Clinical and research laboratories spin 5 mL samples in bench microcentrifuges. They need an interchangeable fixed-angle rotor that takes twelve conical snap-cap tubes at once. If a tube bursts, its contents must stay inside. The user must then be able to free the still-closed rotor from the motor and carry it to a safety cabinet. Tubes are loaded and drawn singly, without moving their neighbours.

The host motor has a 1-in-5 cone, 18 mm at its large end and 20 mm long. Above it is an M8 × 1.25 stud, threaded over its last 10 mm and ending 32 mm above the large end. The user's 5 mm hex key is tightened to 4 N m, 5 N m at most. The motor turns anticlockwise from above.

Tubes are 16.8 mm in diameter and 57 to 60 mm long, with 19.6 mm caps. Tab and hinge reach 13 mm from the tube's axis. Their holes must be 17.2 to 17.5 mm.

The maker is a precision turning and milling shop. Its lathes cannot cut a thread down inside a deep bowl.

| Need | Target or limit |
|---|---|
| Yearly volume | 1,500 |
| Speed | 15,000 rpm |
| Field at the tube's tip | at least 18,000 × g |
| Filled tube | 9.5 g at most |
| Spin stress in the structure carrying the tubes | under a third of yield |
| Drive and braking torque | 2 N m |
| Swept diameter | 195 mm at most |
| Height, closed | 75 mm at most |
| Mass without tubes | 2.0 kg at most |
| Closing | by hand; 2.5 N m at most if it turns |
| Longest tube | never touched by the closed cover |
| Running temperature | −20 to 40 °C |
| Cleaning | detergent, 70% ethanol, steam at 121 °C for 20 min |
| Containment | seal test of IEC 61010-2-020 |
| Cost leaving the works | under €300 |

---

**What 15,000 rpm asks**

1. The speed is 1,571 rad/s. The 18,000 × g target needs a tip radius of at least 72 mm. At 84 mm a 9.5 g tube pulls with no more than 0.0095 × 1,571² × 0.084 = 2.0 kN, so metal must carry the plastic all round.
2. Balance matters as much as strength: 1 kg sitting 0.01 mm off centre makes 25 N of rotating force.

**Fitting twelve caps in a circle**

3. The caps, not the tubes, set the circle. At the cap of a 60 mm tube the axes lie 40 mm from the centre, 20.7 mm apart, which leaves about 1.4 mm between the tilted 19.6 mm caps. Tabs therefore point up or down, not sideways.
4. The bores lean 45° from the axis. At 30°, with the same cap circle, the tip comes to about 71 mm and just misses the field target, and the rotor grows about 6 mm taller. At 60° the body grows to about 190 mm. That still fits, but stress rises with the square of the radius. At 45° the inside of the tip lies at 82.7 mm: 1,571² × 0.0827 / 9.81 = 20,800 × g.
5. Each bore is 17.3 mm in diameter and 43 mm deep, and copies the tube's cylinder, cone and round tip. Tubes stand 14 to 17 mm proud for the fingers.

**A body that carries its own weight**

6. A plain 173.4 mm aluminium disc with a 26 mm hole sees about 44 MPa at the hole. Tubes, bores and the hub's fit raise this to an estimated 90 MPa. A third of yield is 92 MPa for 6061-T6 and 168 MPa for 7075-T6, so the body is 7075-T6. A titanium blank of 180 × 50 mm weighs 5.6 kg, and at about €40/kg it would take most of the €300.
7. The underside is hollowed 12 mm deep, which removes about 0.36 kg. Without that the rotor would pass the 2 kg limit. The thinnest wall round a bore, at the neck under the rim, is about 1.8 mm.

**Joining steel to aluminium without losing balance**

8. The cover's thread has to stand in the middle of the bowl, where the lathe cannot cut it. A separate hub solves this and gives the motor cone a steel seat. It is free-cutting 303 stainless, which helps the cost.
9. A sliding fit would let the body creep off centre. The hub is instead shrunk in, 0.025 to 0.035 mm tight, against an estimated bore growth of 0.024 mm at top speed. Its 32 mm flange rests on the bowl's floor, and an M25 locknut at 50 N m clamps from below with about 50 / (0.2 × 0.025) = 10 kN.
10. At top speed in the cold the clamp falls to an estimated 3 kN. At friction 0.15 the flange alone still carries over 6 N m, against the 2 N m needed.

**Getting on and off the motor cone**

11. A captive nut in the hub pulls the cones together. At 4 N m it pulls 4 / (0.2 × 0.008) = 2.5 kN, and the cone then holds about 12 N m.
12. A 1-in-5 cone sticks. On loosening, the nut rises 3.1 mm to a snap ring and jacks the rotor off, with 5.9 mm of thread still in mesh.

**Closing without twisting the seal**

13. A cover screwed into the rim would drag its seal round. With about 150 N of squeeze and dry friction of 0.5 at 62 mm radius, that is 4.7 N m, over the limit. So the lid stays still and a central knob screws onto the hub over five turns of M24 × 1.5. The thread is right-handed, so starting the motor tightens it.
14. A 45° cone in the rim's mouth centres the lid and stops it. Once the lid has landed, the rim seal is squeezed from 2.0 to 1.6 mm, however hard the knob is tightened.
15. A 15 mm hole through the knob lets the key reach the nut with the lid shut. The sealed room is therefore a ring with four ways out, each with an O-ring: rim to lid, lid to knob, knob to hub, hub to body. The static pair is squeezed 20%, the turning pair 15 to 17%.
16. The lid's hollow slopes parallel to the caps, and the knob sits in a dish, which keeps the height down.

**Making 1,500 a year**

- Body: turned from 7075 billet; seal groove and bores milled; black anodised; balanced with its hub. The bowl's 45° cone stands square to the bores, so drills start on a flat approach. A forging die is not worth buying at this volume.
- Hub: turned from bar; seat, flange face and cone ground in one holding, with reliefs for wheel and threads; blackened.
- Rotor nut: 17-4PH stainless, turned, tapped, hexagon broached, passivated.
- Lid: 7075-T6, turned; hollow milled; anodised. Spigot and seat cone are cut in one pass.
- Knob: 6061-T6, turned and threaded, eight flutes milled, blue anodised.
- Thrust washer: carbon-filled PTFE, turned and parted from tube.
- Bought: KM5 locknut, DIN 7993 snap ring, self-locking spiral ring, four O-rings. A plain spiral ring would lift out of its groove below top speed.

**Order of assembly**

1. Pair hub and body by gauge and fit the seat seal. Warm the body to 120 °C, which opens its bore by about 0.06 mm, and push the hub in.
2. When cool, tighten the locknut with thread lock. Finish the motor cone now, because the shrink fit closes it slightly.
3. Drop in the rotor nut and spring in its ring.
4. Stretch the rim seal over its lip and balance the rotor.
5. Fit washer and greased O-rings to the knob, pass it through the lid and wind on the spiral ring.
6. Close the lid; run the spin and leak tests.

**Check against the brief**

| Target | Verdict |
|---|---|
| Twelve tubes, 17.2–17.5 mm holes | Twelve at 17.3 mm, but ±0.1 mm before anodising lets the coat take a hole under 17.2; the bores need a closer tolerance |
| 18,000 × g at 15,000 rpm | Met: 20,800 × g |
| Stress under a third of yield | Estimated 90 MPa against 168; to be tested by overspeed |
| Drive torque 2 N m | Over 6 N m estimated at the weaker joint; to be tested in the cold |
| Diameter 195 mm | Met: 173.4 mm |
| Height 75 mm | Met: 64.7 mm over the knob |
| Mass 2.0 kg | About 1.7 kg estimated; to be weighed |
| Closing 2.5 N m | About 1.8 N m estimated with greased seals; to be tested |
| Longest tube clear of the cover | Not yet shown: 0.5 mm at the tab, about 0.4 mm with the tube's play in its bore taken up, before tolerances of bore and lid. Their sum must be worked out, and the lid's roof raised if it touches |
| Tubes drawn singly | About 1.4 mm between caps; to be tested after spinning |
| Release while closed | Met: key passes through the knob; about 1.8 kg to carry with full tubes |
| −20 to 40 °C, cleaning and steam | Materials suit, but the loosest hub fit is lost at 40 °C and must be tightened; cycles to be tested |
| Containment | To be tested |
| €300 | Not costed, which must be done before release; served by billet aluminium, 303 bar and standard bought parts |

Weak spots:

- The shrink fit has almost no margin at its loose end. At 40 °C the aluminium opens a further 0.003 mm, which leaves the hub 0.002 mm slack at top speed, and only the clamp holds centre. This stays open: hub and body must be paired tighter and the body's stress worked out anew. Balance after hot runs must then prove it.
- Hub and body are a gauged pair, not interchangeable.
- The seat seal can be renewed only at the works.
- Friction alone holds the knob during braking. Its grip at top speed is still to be worked out against the inertia of lid and knob; if it falls short, the knob needs a catch.
- The turning seals need grease after steam; dry, they make the knob noticeably stiffer. Should a dry trial pass 2.5 N m, their squeeze must come down.

design.py (build123d, millimetres) builds the pieces and their assembly, and ends with product, the parts list, where each made piece names the folder of its shop programs.

FILE: design.py
from math import cos, radians, sin, sqrt, tan

from build123d import *

# Heights count from the rotor's foot, with the lid shut. A corner of a profile is (r, z) or (r, z, rounding).

# Rotor body
BODY_D, BODY_H, EDGE_R = 173.4, 45, 6
RIM_D, RIM_BORE, NECK_R = 130, 127, 3
SHOULDER_D, SHOULDER_Z, SHOULDER_ANGLE, FLANK_ANGLE = 147, 30.5, 35, 32
FOOT_ANGLE = 15
LIP_Z, FLOOR_Z = 43, 26
RIM_CONE = 0.8  # 45 degree seat in the rim's mouth, which centres and stops the lid
WEB_Z, RELIEF_D = 12, 132  # hollow of the underside
SEAT_D, SEAT_FIT = 26, 0.025  # the hub is shrunk into the anodised bore, which still grips it at top speed
BREAK = 0.3
SEAL_LEAD_W, SEAL_LEAD_H = 0.4, 1  # lead-in of a bore that an O-ring enters

# Tube places: "tube 5 hole", 17.2 to 17.5
PLACES, BORE_ANGLE, BORE_D, LEAD_IN = 12, 45, 17.3, 0.5
BORE_DEPTH = 43
MOUTH_R, MOUTH_Z = 52, 35

# 5 mL conical snap-cap tube: "tube 5", 16.8 x 57 to 60; the shut lid clears the longest, whichever way its cap points
TUBE_D, TUBE_L, TUBE_WALL = 16.8, 58, 0.9
TIP_R, TAPER_ANGLE = 4, 14
CAP_D, CAP_T, TAB_REACH, PANEL_D = 19.6, 1.4, 13, 11
CAP_OUTLINE = [(TAB_REACH, 0), (11, 4.6), (5, 8.4), (-1, CAP_D / 2), (-7, 7.6), (-CAP_D / 2, 0)]
COLLAR_D, COLLAR_T, RIBS = 18.4, 3, 20
HINGE_L, HINGE_H, HINGE_W, STRAP_T = 4.4, 3.2, 7.2, 0.8

# Hub
THREAD_D, THREAD_P = 24, 1.5  # M24 x 1.5, 6g in 6H, greased
HUB_TOP, LAND_D, HUB_BORE = 51.5, 21.8, 18
THREAD_TOP, THREAD_END, RUNOUT_D, RUNOUT_W = 46.5, 38.5, 21.8, 3
HUB_FOOT, FLANGE_D, FLANGE_T, FLANGE_RISE = 2, 32, 2.5, 2  # the flange shuts the seat off from the bowl and sheds spills
NOSE_D, NOSE_RUNOUT_D = 25, 22.8  # M25 x 1.5 for the hub nut
HUB_NUT_D, HUB_NUT_FACE, HUB_NUT_H, SLOT_W, SLOT_DEPTH = 38, 32, 7, 5, 2  # locknut DIN 981 KM5, tightened to 50 N m
CONE_D, CONE_L, CONE_TAPER = 18, 20, 1 / 5  # seat for the motor shaft
NUT_SEAT_Z = 42
WIRE_D, WIRE_Z, WIRE_GROOVE_W = 1.6, 48.5, 2  # snap ring DIN 7993 B18; a square groove for its round one

# Rotor nut
NUT_TOP, NUT_HEAD_D = 47.5, 11
KEY_AF, KEY_PILOT = 5.05, 5.1  # 5 mm hex key
NUT_COLLAR_D, NUT_COLLAR_T, NUT_FOOT, NUT_PLAY = 17.7, 3, 25, 0.3
NUT_WEDGE = 0.6  # chamfer that keeps the snap ring in its groove while the nut jacks the rotor off
STUD_D, STUD_P, STUD_ENGAGED, STUD_DRILL = 8, 1.25, 9, 6.8  # M8 stud of the motor shaft

# Lid
LID_D, LID_H, LID_EDGE_R, LID_UNDER_R = 136, 13.5, 8, 1.5
DISH_D, DISH_FLOOR_D, DISH_DEPTH, DISH_R = 93, 80, 8.5, 6
LID_GAP, SPIGOT_H, SPIGOT_BORE, SPIGOT_PLAY = 0.2, 2, 121, 0.2
LID_WALL, HOLLOW_D, HOLLOW_R = 1.7, 74, 4  # the hollow's slope lies parallel to the caps
DISH_WALL, LID_BORE = 5, 32.2

# Knob
KNOB_D, KNOB_H, GRIP_H, GRIP_CHAMFER, SKIRT_D = 52, 13.5, 9.5, 1.2, 48
RECESS_D, RECESS_DEPTH, KEY_HOLE_D = 45, 4, 15
FLUTES, FLUTE_R, FLUTE_DEPTH = 8, 12, 1.9
SLEEVE_D, SLEEVE_END, TURNS, ENGAGED = 32, 36, 5, 6  # the hub's short thread leaves four turns in mesh
LAND_PLAY, SOCKET_TOP = 0.2, 54
KNOB_FLOAT = 0.4  # end play in the lid: too little for the knob to cock or the washer to stray
WASHER_D, WASHER_BORE, WASHER_T = 39, 32.4, 1  # centred by the sleeve
CLIP_GROOVE_D, CLIP_W, CLIP_T, CLIP_PLAY = 30.3, 3.2, 1.5, 0.1  # spiral ring in the DIN 471 groove of a 32 shaft

# O-rings: bore x cord, and their grooves. The two that turn are radial seals and carry silicone grease.
RIM_SEAL, RIM_SQUEEZE = (121.4, 2), 0.4  # as fitted: a soft 120 x 2, stretched over the lip
HUB_SEAL, HUB_SEAL_Z, HUB_SEAL_GROOVE_D, GROOVE_W = (21.5, 1.5), 49.5, 24.3, 2  # between knob and hub
KNOB_SEAL, KNOB_SEAL_Z, KNOB_GROOVE_D, KNOB_GROOVE_W = (28.5, 2), 47.4, 28.8, 2.6  # between sleeve and lid
SEAT_SEAL, SEAT_SEAL_Z, SEAT_GROOVE_D = (23.5, 1.5), 24, 23.6  # between hub and body

LEAN, LEAN_X, LEAN_BACK, LIFT = 21.7, 118, 2, 50

LID_Z = BODY_H + LID_GAP
LID_TOP = LID_Z + LID_H
ROOF_Z = LID_TOP - LID_WALL
DISH_Z = LID_TOP - DISH_DEPTH
CEILING_Z = DISH_Z - DISH_WALL
SPIGOT_Z = LID_Z - SPIGOT_H
RIM_GROOVE_Z = SPIGOT_Z - RIM_SEAL[1] + RIM_SQUEEZE
KNOB_Z = DISH_Z + WASHER_T
KNOB_TOP = KNOB_Z + KNOB_H
KNOB_TRAVEL = TURNS * THREAD_P
CLIP_Z = CEILING_Z - KNOB_FLOAT - CLIP_T
KNOB_THREAD_Z = THREAD_TOP - KNOB_TRAVEL
KNOB_THREAD_TOP = KNOB_THREAD_Z + ENGAGED
HUB_SEAT_D = SEAT_D + SEAT_FIT
TAP_DEPTH = STUD_ENGAGED + 4 * STUD_P  # one spare turn, and three for the tap's lead
DRILL_DEPTH = TAP_DEPTH + 2
SHAFT_BORE = CONE_D - CONE_L * CONE_TAPER
PROUD = TUBE_L - BORE_DEPTH
NUT_FLOAT = WIRE_Z - WIRE_D / sqrt(2) + (HUB_BORE - NUT_COLLAR_D) / 2 + NUT_WEDGE - NUT_SEAT_Z - NUT_COLLAR_T


def slope(degrees):
    return tan(radians(degrees))


def bowl_r(z):
    """Radius of the bowl's cone, which stands square to the bores."""
    return MOUTH_R + (z - MOUTH_Z) / slope(BORE_ANGLE)


# The flank and the foot's cone meet in a corner whose rounding reaches the full diameter.
EDGE_HALF = radians(90 - FOOT_ANGLE + FLANK_ANGLE) / 2
EDGE_CORNER = BODY_D / 2 - EDGE_R + EDGE_R * cos(EDGE_HALF - radians(FLANK_ANGLE)) / cos(EDGE_HALF)
EDGE_Z = SHOULDER_Z - (EDGE_CORNER - SHOULDER_D / 2) / slope(FLANK_ANGLE)

BODY_OUTSIDE = [
    (RIM_D / 2 - BREAK, BODY_H),
    (RIM_D / 2, BODY_H - BREAK),
    (RIM_D / 2, SHOULDER_Z + (SHOULDER_D - RIM_D) / 2 * slope(SHOULDER_ANGLE), NECK_R),
    (SHOULDER_D / 2, SHOULDER_Z),
    (EDGE_CORNER, EDGE_Z, EDGE_R),
    (EDGE_CORNER - EDGE_Z / slope(FOOT_ANGLE), 0),
]
BODY_BOWL = [
    (RIM_BORE / 2 + RIM_CONE, BODY_H),
    (RIM_BORE / 2, BODY_H - RIM_CONE),
    (RIM_BORE / 2, LIP_Z),
    (bowl_r(LIP_Z) - BREAK, LIP_Z),
    (bowl_r(LIP_Z) - BREAK, LIP_Z - BREAK),
    (bowl_r(FLOOR_Z), FLOOR_Z, 3),
    (SEAT_D / 2 + SEAL_LEAD_W, FLOOR_Z),
    (SEAT_D / 2, FLOOR_Z - SEAL_LEAD_H),
]
BODY_RELIEF = [
    (RELIEF_D / 2, 0),
    (RELIEF_D / 2 - WEB_Z * slope(BORE_ANGLE), WEB_Z, 8),
    (SEAT_D / 2 + BREAK, WEB_Z),
    (SEAT_D / 2, WEB_Z + BREAK),
]
HUB_UPPER = [
    (LAND_D / 2 - BREAK, HUB_TOP),
    (LAND_D / 2, HUB_TOP - 0.8),
    (LAND_D / 2, THREAD_TOP),
    (THREAD_D / 2, THREAD_TOP - 1),
    (THREAD_D / 2, FLOOR_Z + FLANGE_T + FLANGE_RISE, 1.5),
    (FLANGE_D / 2, FLOOR_Z + FLANGE_T),
]
HUB_LOWER = [
    (NOSE_D / 2 - 1, HUB_FOOT),
    (NOSE_D / 2, HUB_FOOT + 1),
    (NOSE_D / 2, WEB_Z + RUNOUT_W),
    (HUB_SEAT_D / 2, WEB_Z + RUNOUT_W + 1),
    (HUB_SEAT_D / 2, FLOOR_Z),
    (FLANGE_D / 2, FLOOR_Z),
]
HUB_CONE = [(CONE_D / 2 + 0.5, HUB_FOOT), ((CONE_D - 0.5 * CONE_TAPER) / 2, HUB_FOOT + 0.5), (SHAFT_BORE / 2, HUB_FOOT + CONE_L)]
HUB_POCKET = [
    (HUB_BORE / 2 + 0.6, HUB_TOP),
    (HUB_BORE / 2, HUB_TOP - 0.6),
    (HUB_BORE / 2, NUT_SEAT_Z),
    (SHAFT_BORE / 2 + BREAK, NUT_SEAT_Z),
    (SHAFT_BORE / 2, NUT_SEAT_Z - BREAK),
]
NUT_LOWER = [
    ((SHAFT_BORE - NUT_PLAY) / 2 - 0.5, NUT_FOOT),
    ((SHAFT_BORE - NUT_PLAY) / 2, NUT_FOOT + 0.5),
    ((SHAFT_BORE - NUT_PLAY) / 2, NUT_SEAT_Z),
    (NUT_COLLAR_D / 2 - BREAK, NUT_SEAT_Z),
    (NUT_COLLAR_D / 2, NUT_SEAT_Z + BREAK),
]
NUT_UPPER = [
    (NUT_HEAD_D / 2 - 0.5, NUT_TOP),
    (NUT_HEAD_D / 2, NUT_TOP - 0.5),
    (NUT_HEAD_D / 2, NUT_SEAT_Z + NUT_COLLAR_T, 0.5),
    (NUT_COLLAR_D / 2 - NUT_WEDGE, NUT_SEAT_Z + NUT_COLLAR_T),
    (NUT_COLLAR_D / 2, NUT_SEAT_Z + NUT_COLLAR_T - NUT_WEDGE),
]
LID_OUTSIDE = [
    ((RIM_BORE - SPIGOT_PLAY) / 2 - BREAK, SPIGOT_Z),
    ((RIM_BORE - SPIGOT_PLAY) / 2, SPIGOT_Z + BREAK),
    ((RIM_BORE - SPIGOT_PLAY) / 2, BODY_H - RIM_CONE - SPIGOT_PLAY / 2),
    (RIM_BORE / 2 + RIM_CONE + LID_GAP, LID_Z),
    (LID_D / 2, LID_Z, LID_UNDER_R),
    (LID_D / 2, LID_TOP, LID_EDGE_R),
]
LID_DISH = [
    (DISH_D / 2, LID_TOP, DISH_R),
    (DISH_FLOOR_D / 2, DISH_Z, DISH_R),
    (LID_BORE / 2 + SEAL_LEAD_W, DISH_Z),
    (LID_BORE / 2, DISH_Z - SEAL_LEAD_H),
]
LID_HOLLOW = [
    (SPIGOT_BORE / 2 + BREAK, SPIGOT_Z),
    (SPIGOT_BORE / 2, SPIGOT_Z + BREAK),
    (SPIGOT_BORE / 2, ROOF_Z, HOLLOW_R),
    (HOLLOW_D / 2 + (ROOF_Z - CEILING_Z) / slope(BORE_ANGLE), ROOF_Z, HOLLOW_R),
    (HOLLOW_D / 2, CEILING_Z, HOLLOW_R),
    (LID_BORE / 2 + BREAK, CEILING_Z),
    (LID_BORE / 2, CEILING_Z + BREAK),
]
KNOB_LOWER = [
    (SLEEVE_D / 2 - BREAK, SLEEVE_END),
    (SLEEVE_D / 2, SLEEVE_END + 0.5),
    (SLEEVE_D / 2, KNOB_Z),
    (SKIRT_D / 2 - 0.5, KNOB_Z),
    (SKIRT_D / 2, KNOB_Z + 0.5),
    (SKIRT_D / 2, KNOB_TOP - GRIP_H),
    (KNOB_D / 2, KNOB_TOP - GRIP_H + (KNOB_D - SKIRT_D) / 2),
]
KNOB_UPPER = [(KNOB_D / 2 - GRIP_CHAMFER, KNOB_TOP), (KNOB_D / 2, KNOB_TOP - GRIP_CHAMFER)]
KNOB_RECESS = [
    (RECESS_D / 2 + 0.5, KNOB_TOP),
    (RECESS_D / 2, KNOB_TOP - 0.5),
    (RECESS_D / 2, KNOB_TOP - RECESS_DEPTH, 1),
    (KEY_HOLE_D / 2 + 0.6, KNOB_TOP - RECESS_DEPTH),
    (KEY_HOLE_D / 2, KNOB_TOP - RECESS_DEPTH - 0.6),
]
KNOB_SOCKET = [
    (THREAD_D / 2 + 1, SLEEVE_END),
    (THREAD_D / 2 + BREAK, SLEEVE_END + 1),
    (THREAD_D / 2 + BREAK, KNOB_THREAD_Z - BREAK),
    (THREAD_D / 2, KNOB_THREAD_Z),
    (THREAD_D / 2, KNOB_THREAD_TOP),
    ((LAND_D + LAND_PLAY) / 2, KNOB_THREAD_TOP),
    ((LAND_D + LAND_PLAY) / 2, SOCKET_TOP),
    (KEY_HOLE_D / 2, SOCKET_TOP),
]

# Grooves: (inner diameter, outer diameter, lower face, width)
RIM_GROOVE = (RIM_SEAL[0], RIM_BORE, RIM_GROOVE_Z, LIP_Z - RIM_GROOVE_Z)
HUB_RUNOUT = (RUNOUT_D, THREAD_D, THREAD_END - RUNOUT_W, RUNOUT_W)
NOSE_RUNOUT = (NOSE_RUNOUT_D, NOSE_D, WEB_Z, RUNOUT_W)
GRINDING_RELIEF = (SEAT_D - 0.6, HUB_SEAT_D, FLOOR_Z - GROOVE_W, GROOVE_W)
SEAT_SEAL_GROOVE = (SEAT_GROOVE_D, HUB_SEAT_D, SEAT_SEAL_Z - GROOVE_W / 2, GROOVE_W)
WIRE_GROOVE = (HUB_BORE, HUB_BORE + WIRE_D, WIRE_Z + WIRE_D / 2 - WIRE_GROOVE_W, WIRE_GROOVE_W)
KNOB_RUNOUT = (LAND_D, THREAD_D + 0.5, KNOB_THREAD_TOP, 2.5)
HUB_SEAL_GROOVE = (LAND_D, HUB_SEAL_GROOVE_D, HUB_SEAL_Z - GROOVE_W / 2, GROOVE_W)
KNOB_SEAL_GROOVE = (KNOB_GROOVE_D, SLEEVE_D, KNOB_SEAL_Z - KNOB_GROOVE_W / 2, KNOB_GROOVE_W)
CLIP_GROOVE = (CLIP_GROOVE_D, SLEEVE_D, CLIP_Z, CLIP_T + CLIP_PLAY)

PLACE_ANGLES = [(n + 0.5) * 360 / PLACES for n in range(PLACES)]
TUBE_PLACES = [Rot(0, 0, angle) * Pos(MOUTH_R, 0, MOUTH_Z) * Rot(0, -BORE_ANGLE, 0) for angle in PLACE_ANGLES]


def section(*corners):
    """Half section of a turned shape."""
    with BuildSketch(Plane.XZ) as half:
        Polygon(*[corner[:2] for corner in corners], align=None)
        for r, z, *rounding in corners:
            if rounding:
                fillet(half.vertices().sort_by_distance((r, z, 0))[0], rounding[0])
    return half.sketch.faces()[0]


def core(corners):
    """Half section of all that lies between a profile and the axis."""
    return section((0, corners[0][1]), *corners, (0, corners[-1][1]))


def ring(inner, outer, z, width):
    return section((inner / 2, z), (outer / 2, z), (outer / 2, z + width), (inner / 2, z + width))


def taper(diameter, top, wall=0):
    """Half section of a tube's cylinder, cone and round tip; z = 0 is the bore's mouth."""
    a, tip, centre = radians(TAPER_ANGLE), TIP_R - wall, TIP_R - BORE_DEPTH
    start = (tip * cos(a), centre - tip * sin(a))
    knee = (diameter / 2, start[1] + (diameter / 2 - start[0]) / tan(a))
    with BuildSketch(Plane.XZ) as half:
        with BuildLine():
            Polyline(start, knee, (diameter / 2, top), (0, top), (0, centre - tip))
            RadiusArc((0, centre - tip), start, -tip)
        make_face()
    return half.sketch.faces()[0]


def make_bore():
    with BuildPart() as bore:
        revolve(taper(BORE_D, 0), Axis.Z)
        revolve(core([(BORE_D / 2, -LEAD_IN), (BORE_D / 2 + LEAD_IN + 1, 1)]), Axis.Z)
    return bore.part


def make_rotor_body():
    bore = make_bore()
    with BuildPart() as body:
        revolve(core(BODY_OUTSIDE), Axis.Z)
        revolve(core(BODY_BOWL), Axis.Z, mode=Mode.SUBTRACT)
        revolve(core(BODY_RELIEF), Axis.Z, mode=Mode.SUBTRACT)
        Hole(SEAT_D / 2)
        revolve(ring(*RIM_GROOVE), Axis.Z, mode=Mode.SUBTRACT)
        with Locations(*TUBE_PLACES):
            add(bore, mode=Mode.SUBTRACT)
    return body.part


def make_hub():
    with BuildPart() as hub:
        revolve(core(HUB_UPPER + HUB_LOWER[::-1]), Axis.Z)
        revolve(core(HUB_CONE + HUB_POCKET[::-1]), Axis.Z, mode=Mode.SUBTRACT)
        for groove in (HUB_RUNOUT, NOSE_RUNOUT, SEAT_SEAL_GROOVE, GRINDING_RELIEF, WIRE_GROOVE):
            revolve(ring(*groove), Axis.Z, mode=Mode.SUBTRACT)
    return hub.part


def make_hub_nut():
    shoulder = HUB_NUT_H - (HUB_NUT_D - HUB_NUT_FACE) / 2 * slope(30)
    with BuildPart() as nut:
        revolve(core([(HUB_NUT_D / 2, 0), (HUB_NUT_D / 2, shoulder), (HUB_NUT_FACE / 2, HUB_NUT_H)]), Axis.Z)
        Hole(NOSE_D / 2)
        with BuildSketch():
            with PolarLocations(HUB_NUT_D / 2, 4):
                Rectangle(2 * SLOT_DEPTH, SLOT_W)
        extrude(amount=HUB_NUT_H, mode=Mode.SUBTRACT)
    return nut.part


def make_rotor_nut():
    point = DRILL_DEPTH + (STUD_DRILL - KEY_PILOT) / 2 / slope(70)
    tapped = [(STUD_D / 2 + BREAK, 0), (STUD_D / 2, BREAK), (STUD_D / 2, TAP_DEPTH),
              (STUD_DRILL / 2, TAP_DEPTH), (STUD_DRILL / 2, DRILL_DEPTH), (KEY_PILOT / 2, point)]
    with BuildPart() as nut:
        revolve(core(NUT_LOWER + NUT_UPPER[::-1]), Axis.Z)
        revolve(core([(r, NUT_FOOT + depth) for r, depth in tapped]), Axis.Z, mode=Mode.SUBTRACT)
        Hole(KEY_PILOT / 2)
        with BuildSketch(Plane.XY.offset(NUT_TOP)):
            RegularPolygon(KEY_AF / 2, 6, major_radius=False)
        extrude(amount=NUT_FOOT - NUT_TOP, mode=Mode.SUBTRACT)
    return nut.part


def make_lid():
    with BuildPart() as lid:
        revolve(section(*LID_OUTSIDE, *LID_DISH, *LID_HOLLOW[::-1]), Axis.Z)
    return lid.part


def make_knob():
    with BuildPart() as knob:
        revolve(core(KNOB_LOWER + KNOB_UPPER[::-1]), Axis.Z)
        revolve(core(KNOB_SOCKET + KNOB_RECESS[::-1]), Axis.Z, mode=Mode.SUBTRACT)
        for groove in (KNOB_RUNOUT, HUB_SEAL_GROOVE, KNOB_SEAL_GROOVE, CLIP_GROOVE):
            revolve(ring(*groove), Axis.Z, mode=Mode.SUBTRACT)
        with BuildSketch(Plane.XY.offset(KNOB_TOP)):
            with PolarLocations(KNOB_D / 2 - FLUTE_DEPTH + FLUTE_R, FLUTES):
                Circle(FLUTE_R)
        extrude(amount=-GRIP_H, mode=Mode.SUBTRACT)
    return knob.part


def make_thrust_washer():
    with BuildPart() as washer:
        revolve(ring(WASHER_BORE, WASHER_D, 0, WASHER_T), Axis.Z)
    return washer.part


def make_knob_ring():
    with BuildPart() as clip:  # two turns of flat wire, drawn as one open turn
        revolve(ring(CLIP_GROOVE_D, CLIP_GROOVE_D + 2 * CLIP_W, 0, CLIP_T), Axis.Z, revolution_arc=355)
    return clip.part


def make_nut_ring():
    with BuildPart() as wire:
        with BuildSketch(Plane.XZ):
            with Locations((HUB_BORE / 2, 0)):
                Circle(WIRE_D / 2)
        revolve(axis=Axis.Z, revolution_arc=340)
    return wire.part


def make_o_ring(bore, cord):
    with BuildPart() as seal:
        Torus((bore + cord) / 2, cord / 2)
    return seal.part


def make_tube():
    """Cap shut, thumb tab toward +x and hinge toward -x."""
    under = PROUD - CAP_T
    with BuildPart() as tube:
        revolve(taper(TUBE_D, under), Axis.Z)
        with BuildSketch(Plane.XY.offset(under)):  # ribbed collar
            Circle(COLLAR_D / 2)
            with PolarLocations(COLLAR_D / 2, RIBS):
                Rectangle(0.8, 1)
        extrude(amount=-COLLAR_T)
        with BuildSketch(Plane.XY.offset(under)):  # cap, with its thumb tab
            with BuildLine():
                Spline(*CAP_OUTLINE, tangents=[(0, 1), (0, -1)])
                mirror(about=Plane.XZ)
            make_face()
            with Locations((TAB_REACH - 2.6, 0)):
                RegularPolygon(1.4, 3, mode=Mode.SUBTRACT)
        extrude(amount=CAP_T)
        with BuildSketch(Plane.XY.offset(PROUD)):  # writing panel
            Circle(PANEL_D / 2)
        extrude(amount=-0.5, mode=Mode.SUBTRACT)
        with BuildSketch(Plane.XZ):  # folded hinge, in two straps
            with Locations((HINGE_L / 2 - TAB_REACH, PROUD - HINGE_H / 2 - 0.1)):
                SlotOverall(HINGE_L, HINGE_H)
                SlotOverall(HINGE_L - 2 * STRAP_T, HINGE_H - 2 * STRAP_T, mode=Mode.SUBTRACT)
        extrude(amount=HINGE_W / 2, both=True)
        with Locations((-TAB_REACH, 0, under)):
            Box(6, 2 * STRAP_T, 2 * HINGE_H, mode=Mode.SUBTRACT)
        with Locations((COLLAR_D / 2 + 0.3, 0, under - 2)):  # latch
            Box(1, 2.4, 4)
        revolve(taper(TUBE_D - 2 * TUBE_WALL, under, TUBE_WALL), Axis.Z, mode=Mode.SUBTRACT)
    return tube.part


if __name__ == "__main__":
    lean_z = LID_OUTSIDE[0][0] * sin(radians(LEAN)) + SPIGOT_H * cos(radians(LEAN))
    back = Rot(0, 0, LEAN_BACK)
    leaning = back * Pos(LEAN_X, 0, lean_z) * Rot(0, LEAN, 0) * Pos(0, 0, -LID_Z)
    tube = make_tube()

    assembly = Compound(children=[
        Location() * make_rotor_body(),  # Rotor body-1
        Location() * make_hub(),  # Hub-1
        Pos(0, 0, SEAT_SEAL_Z) * make_o_ring(*SEAT_SEAL),  # Seat seal-1
        Pos(0, 0, WEB_Z - HUB_NUT_H) * make_hub_nut(),  # Hub nut-1
        Location() * make_rotor_nut(),  # Rotor nut-1
        Pos(0, 0, WIRE_Z) * make_nut_ring(),  # Nut ring-1
        Pos(0, 0, RIM_GROOVE_Z + RIM_SEAL[1] / 2) * make_o_ring(*RIM_SEAL),  # Rim seal-1
        leaning * make_lid(),  # Lid-1
        leaning * make_knob(),  # Knob-1
        leaning * Pos(0, 0, DISH_Z) * make_thrust_washer(),  # Thrust washer-1
        leaning * Pos(0, 0, CLIP_Z) * make_knob_ring(),  # Knob ring-1
        leaning * Pos(0, 0, HUB_SEAL_Z) * make_o_ring(*HUB_SEAL),  # Hub seal-1
        leaning * Pos(0, 0, KNOB_SEAL_Z) * make_o_ring(*KNOB_SEAL),  # Knob seal-1
        *[place * tube for place in TUBE_PLACES],  # Tube
    ])

    def spot(place, x, y, z):
        return list((place * Pos(x, y, z)).position)

    up, down = [0, 0, 1], [0, 0, -1]
    lid_down = list(-leaning.z_axis.direction)
    tube_up = [list(place.z_axis.direction) for place in TUBE_PLACES]
    half_swing = slope(LEAN / 2)
    swing_at = spot(back, (LEAN_X - (LID_Z - lean_z) / half_swing) / 2, 0, (LID_Z + lean_z - LEAN_X / half_swing) / 2)
    knob_tight, nut_free, tube_free = 360 * TURNS, 360 * NUT_FLOAT / STUD_P, BORE_DEPTH + 2
    seat_z, clamp_face = (WEB_Z + FLOOR_Z) / 2, [FLANGE_D / 2 - 1, 0, FLOOR_Z]
    rim_seal_r = (RIM_SEAL[0] + RIM_BORE) / 4
    flute = spot(leaning, 0, KNOB_D / 2 - FLUTE_DEPTH, KNOB_TOP - GRIP_H / 2)
    held = {"hold": "Rotor body-1", "source": "worked"}
    # The hand holds a hex key in the nut, never the nut itself
    nut_act = {**held, "joint": "nut", "grip": "Rotor nut-1", "at": [NUT_HEAD_D / 2, 0, NUT_TOP - 1],
               "by": [["Rotor nut-1", "Hub-1"], "stud and cone of the motor shaft, through a 5 mm hex key"]}
    tube_act = {**held, "joint": "tube", "grip": "Tube-7", "at": spot(TUBE_PLACES[6], TAB_REACH - 0.5, 0, PROUD - CAP_T), "by": [["Tube-7", "Rotor body-1"]]}
    knob_act = {**held, "joint": "knob", "grip": "Knob-1", "at": flute,
                "by": [["Knob-1", "Hub-1"], ["Hub seal-1", "Hub-1"], ["Knob seal-1", "Lid-1"], ["Thrust washer-1", "Lid-1"], "squeeze of the rim seal", "grease"]}

    product = {
        "name": "Fixed-angle microcentrifuge rotor, 12 x 5 mL",
        "yearly": 1500,
        "part_of": "bench microcentrifuge",
        "pieces": {
            "Rotor body": {"folder": "rotor_body", "material": "aluminium 7075-T6", "finish": "black anodised"},
            "Hub": {"folder": "hub", "material": "stainless steel 303", "finish": "blackened steel",
                    "threads": [{"male": True, "d": THREAD_D, "pitch": THREAD_P, "from": [0, 0, THREAD_END], "to": [0, 0, THREAD_TOP]},
                                {"male": True, "d": NOSE_D, "pitch": THREAD_P, "from": [0, 0, HUB_FOOT], "to": [0, 0, WEB_Z]}]},
            "Rotor nut": {"folder": "rotor_nut", "material": "stainless steel 17-4PH", "finish": "stainless steel"},
            "Lid": {"folder": "lid", "material": "aluminium 7075-T6", "finish": "black anodised"},
            "Knob": {"folder": "knob", "material": "aluminium 6061-T6", "finish": "#1248a8 anodised",
                     "threads": [{"male": False, "d": THREAD_D, "pitch": THREAD_P, "from": [0, 0, KNOB_THREAD_Z], "to": [0, 0, KNOB_THREAD_TOP]}]},
            "Thrust washer": {"folder": "thrust_washer", "material": "PTFE", "finish": "black plastic"},  # a carbon-filled grade
            "Nut ring": {"bought": "snap ring DIN 7993 B18, stainless", "material": "stainless spring steel 301", "finish": "stainless steel", "flexible": True},
            "Hub nut": {"bought": "slotted locknut DIN 981 KM5, stainless, with thread lock", "material": "stainless steel 304", "finish": "stainless steel",
                        "threads": [{"male": False, "d": NOSE_D, "pitch": THREAD_P, "from": [0, 0, 0], "to": [0, 0, HUB_NUT_H]}]},
            # A plain spiral ring would lift out of its groove below top speed.
            "Knob ring": {"bought": "self-locking spiral retaining ring 32, stainless", "material": "stainless spring steel 301", "finish": "stainless steel", "flexible": True},
            "Rim seal": {"bought": "ORING 120x2, 40 Shore A", "material": "silicone", "finish": "black rubber"},
            "Seat seal": {"bought": "ORING 23.5x1.5", "material": "rubber EPDM"},
            "Hub seal": {"bought": "ORING 21.5x1.5, 50 Shore A", "material": "rubber EPDM"},
            "Knob seal": {"bought": "ORING 28.5x2, 50 Shore A", "material": "rubber EPDM"},
            "Tube": {"bought": "5 mL conical snap-cap tube, filled and shut", "material": "PP medical", "finish": "translucent #cddff2 plastic",
                     "grams": 7.6, "prop": True},  # the sample counts in the mass but is not drawn
        },
        "bodies": {
            "rotor": ["Rotor body-1", "Hub-1", "Seat seal-1", "Hub nut-1", "Nut ring-1", "Rim seal-1"],
            "nut": ["Rotor nut-1"],
            "lid": ["Lid-1"],
            "knob": ["Knob-1", "Thrust washer-1", "Knob ring-1", "Hub seal-1", "Knob seal-1"],
            "tube": ["Tube-7"],
        },
        "joins": [
            ["Hub-1", "Rotor body-1", "press"],  # paired by gauge to 0.025 to 0.035 tight once anodised; the body goes on at 120 C
            ["Hub nut-1", "Hub-1", "glue"],  # thread lock for 200 C in the tightened M25 thread
            ["Nut ring-1", "Hub-1", "snap"],
            ["Knob ring-1", "Knob-1", "snap"],  # it is wound into its groove and locks on itself
            ["Rim seal-1", "Rotor body-1", "press"],  # it hugs the lip by its own stretch
            *[[f"Tube-{n + 1}", "Rotor body-1", "rests"] for n in range(PLACES) if n != 6],
        ],
        "joints": [
            # The nut runs seven turns on the motor shaft's stud. Past this range it bears on its ring and jacks the hub off the cone, with 5.9 of thread still in mesh
            {"name": "nut", "type": "screw", "on": "rotor", "moves": "nut", "at": [0, 0, NUT_SEAT_Z], "axis": up, "pitch": STUD_P,
             "range": [0, nut_free], "hosted": True},
            # Nothing guides the lid: this is the path of the hand that lifts it, carries it over and lowers it over the hub
            {"name": "lid", "type": "turn-slide", "on": "rotor", "moves": "lid", "at": swing_at, "axis": up, "about": spot(back, 0, -1, 0),
             "range": {"slide": [0, LIFT], "turn": [0, LEAN]}, "after": {"lid.slide": LIFT}, "loose": True},
            # The knob turns freely in the lid. Its five turns down the hub's thread are this joint together with the lid's last 7.5 of slide
            # The lid's landing in the rim's cone is the stop; friction in the tightened thread then holds the knob.
            {"name": "knob", "type": "hinge", "on": "lid", "moves": "knob", "at": spot(leaning, 0, 0, KNOB_Z), "axis": lid_down,
             "after": {"tube": 0, "lid.turn": LEAN, "lid.slide": 0}, "holds_by": ["Knob-1", "Hub-1"]},
            {"name": "tube", "type": "slide", "on": "rotor", "moves": "tube", "at": spot(TUBE_PLACES[6], 0, 0, 0), "axis": tube_up[6],
             "range": [0, tube_free], "loose": True},
        ],
        "stops": [
            {"joint": "nut", "at": 0, "between": ["Rotor nut-1", "Hub-1"]},
            {"joint": "nut", "at": nut_free, "between": ["Rotor nut-1", "Nut ring-1"]},
            {"joint": "lid.slide", "at": 0, "between": ["Lid-1", "Rotor body-1"]},
        ],
        "order": [
            {"put": ["Hub-1"]},
            {"put": ["Seat seal-1"], "from": down, "travel": 25},
            {"put": ["Rotor body-1"], "from": down, "travel": 50},
            {"put": ["Hub nut-1"], "from": down, "travel": 15},
            {"put": ["Rotor nut-1"], "from": up, "travel": 30},
            {"put": ["Nut ring-1"], "from": up, "travel": 10},
            {"put": ["Rim seal-1"], "from": up, "travel": 15},
            # The rotor is balanced and sold empty; the user loads the tubes
            *[{"put": [f"Tube-{n + 1}"], "from": tube_up[n], "travel": tube_free} for n in range(PLACES)],
            {"group": "lid", "steps": [
                {"put": ["Knob-1"]},
                {"put": ["Hub seal-1"], "from": lid_down, "travel": 20},
                {"put": ["Thrust washer-1"], "from": lid_down, "travel": 20},
                {"put": ["Knob seal-1"], "from": lid_down, "travel": 20},
                {"put": ["Lid-1"], "from": lid_down, "travel": 30},
                {"put": ["Knob ring-1"], "in_place": "wound"},
            ]},
            {"put": ["@lid"], "from": up, "travel": 60},
        ],
        "tolerances": {  # sizes before anodising
            "Rotor body": {"general": "ISO 2768-fH", "datums": [clamp_face, [SEAT_D / 2, 0, seat_z]], "features": [
                {"at": [SEAT_D / 2, 0, seat_z], "size": "H6", "ra": 0.8},
                {"at": [rim_seal_r, 0, RIM_GROOVE_Z], "place": 0.03, "ra": 0.8},
                {"at": [RIM_SEAL[0] / 2, 0, RIM_GROOVE_Z + 0.5], "size": "h9"},
                {"at": [RIM_BORE / 2, 0, LIP_Z + 0.5], "size": "H7", "position": 0.03}]},  # cut in one pass with the lid's seat
            # The motor cone is finished to its gauge with the hub shrunk in and clamped: seating height within 0.1, 80% bearing, Ra 0.4, run-out 0.01 to the hub's datums.
            "Hub": {"general": "ISO 2768-fH", "datums": [clamp_face, [HUB_SEAT_D / 2, 0, seat_z]], "features": [
                {"at": [HUB_SEAT_D / 2, 0, seat_z], "size": "h5", "ra": 0.4},
                {"at": [SEAT_GROOVE_D / 2, 0, SEAT_SEAL_Z], "size": "h9"},
                {"at": [LAND_D / 2, 0, HUB_SEAL_Z], "size": "h7", "position": 0.04, "ra": 0.8}]},
            "Lid": {"general": "ISO 2768-fH", "datums": [[rim_seal_r, 0, SPIGOT_Z], [LID_BORE / 2, 0, KNOB_SEAL_Z]], "features": [
                {"at": [LID_BORE / 2, 0, KNOB_SEAL_Z], "size": "H8", "ra": 0.8},
                {"at": [(RIM_BORE - SPIGOT_PLAY) / 2, 0, SPIGOT_Z + 0.6], "size": "h7", "position": 0.03},  # cut in one pass with the seat cone
                {"at": [SPIGOT_BORE / 2, 0, DISH_Z], "position": 0.04}]},
            "Knob": {"general": "ISO 2768-fH", "datums": [[WASHER_D / 2 - 1, 0, KNOB_Z], [SLEEVE_D / 2, 0, DISH_Z]], "features": [
                {"at": [SLEEVE_D / 2, 0, DISH_Z], "size": "h8"},
                {"at": [KNOB_GROOVE_D / 2, 0, KNOB_SEAL_Z], "size": "h8", "position": 0.03},
                {"at": [HUB_SEAL_GROOVE_D / 2, 0, HUB_SEAL_Z], "size": "H8", "position": 0.03},
                {"at": [(LAND_D + LAND_PLAY) / 2, 0, HUB_TOP], "size": "H8"}]},
        },
        "stands": False,  # in use the hub is screwed down on the motor shaft; off it, the rotor stands on its foot
        "mounted": ["Hub-1"],
        "spins": {"axis": up, "at": [0, 0, 0]},  # on the centrifuge's motor, and only with the lid shut
        "show": [
            {"move": {"tube": tube_free}, "seconds": 0.6},
            {"move": {"tube": 0}, "seconds": 0.6},
            {"move": {"lid.slide": LIFT}, "seconds": 0.6},
            {"move": {"lid.turn": LEAN}, "seconds": 0.7},
            {"move": {"lid.slide": KNOB_TRAVEL}, "seconds": 0.6},
            {"move": {"lid.slide": 0, "knob": knob_tight}, "seconds": 1.6},
            {"move": {"spin": 1440}, "seconds": 1.8},
        ],
        "spec": {
            "size": [None, BODY_D, None],
            "mates": [["Rotor body-1", "tube 5 hole"]],
            "wetted": ["Tube-1", "Rotor body-1", "Hub-1", "Lid-1", "Knob-1", "Rim seal-1", "Seat seal-1", "Hub seal-1", "Knob seal-1", "Knob ring-1"],
            "meets": ["water", "ethanol", "autoclave"],
            "range_c": [-20, 121], "celsius": [-20, 121], "rpm": 15000, "rcf": 20900,  # it runs up to 40 C, and meets 121 C only at rest
            "loads": [{"joint": "nut", "newton_metres": 5}, {"joint": "knob", "newton_metres": 2}],
            "acts": [
                {"act": "lift", "mate": "motor shaft", "grip": "Rotor body-1", "at": [-BODY_D / 2, 0, EDGE_R], "curve": [[0, 0], [1, 14], [30, 14]], "source": "worked"},
                {"act": "rotor fix", **nut_act, "from": nut_free, "to": 0, "curve": [[nut_free, 20], [60, 30], [30, 600], [0, 4000]]},
                {"act": "tube into hole", **tube_act, "from": tube_free, "to": 0, "curve": [[tube_free, -0.04], [0.5, -0.04], [0, 0.1]]},
                {"act": "lift", "joint": "lid.slide", "from": 0, "to": LIFT, "grip": "Knob-1", "at": flute, "hold": "Rotor body-1", "by": [],
                 "curve": [[0, 0], [1, 2.5], [LIFT, 2.5]], "source": "worked"},
                {"act": "rotor lid", **knob_act, "from": 0, "to": knob_tight, "curve": [[0, 10], [1350, 10], [1450, 60], [1680, 60], [1690, 160], [1780, 720], [knob_tight, 1800]]},
                {"act": "rotor lid open", **knob_act, "from": knob_tight, "to": 0, "curve": [[knob_tight, 1500], [1780, 650], [1690, 160], [1680, 60], [1450, 60], [1350, 10], [0, 10]]},
                {"act": "tube from hole", **tube_act, "from": 0, "to": tube_free, "curve": [[0, 0], [0.5, 0.1], [tube_free, 0.07]]},
                {"act": "rotor release", **nut_act, "from": 0, "to": nut_free, "curve": [[0, 3000], [30, 400], [60, 30], [nut_free - 30, 30], [nut_free, 1500]]},
            ],
        },
    }
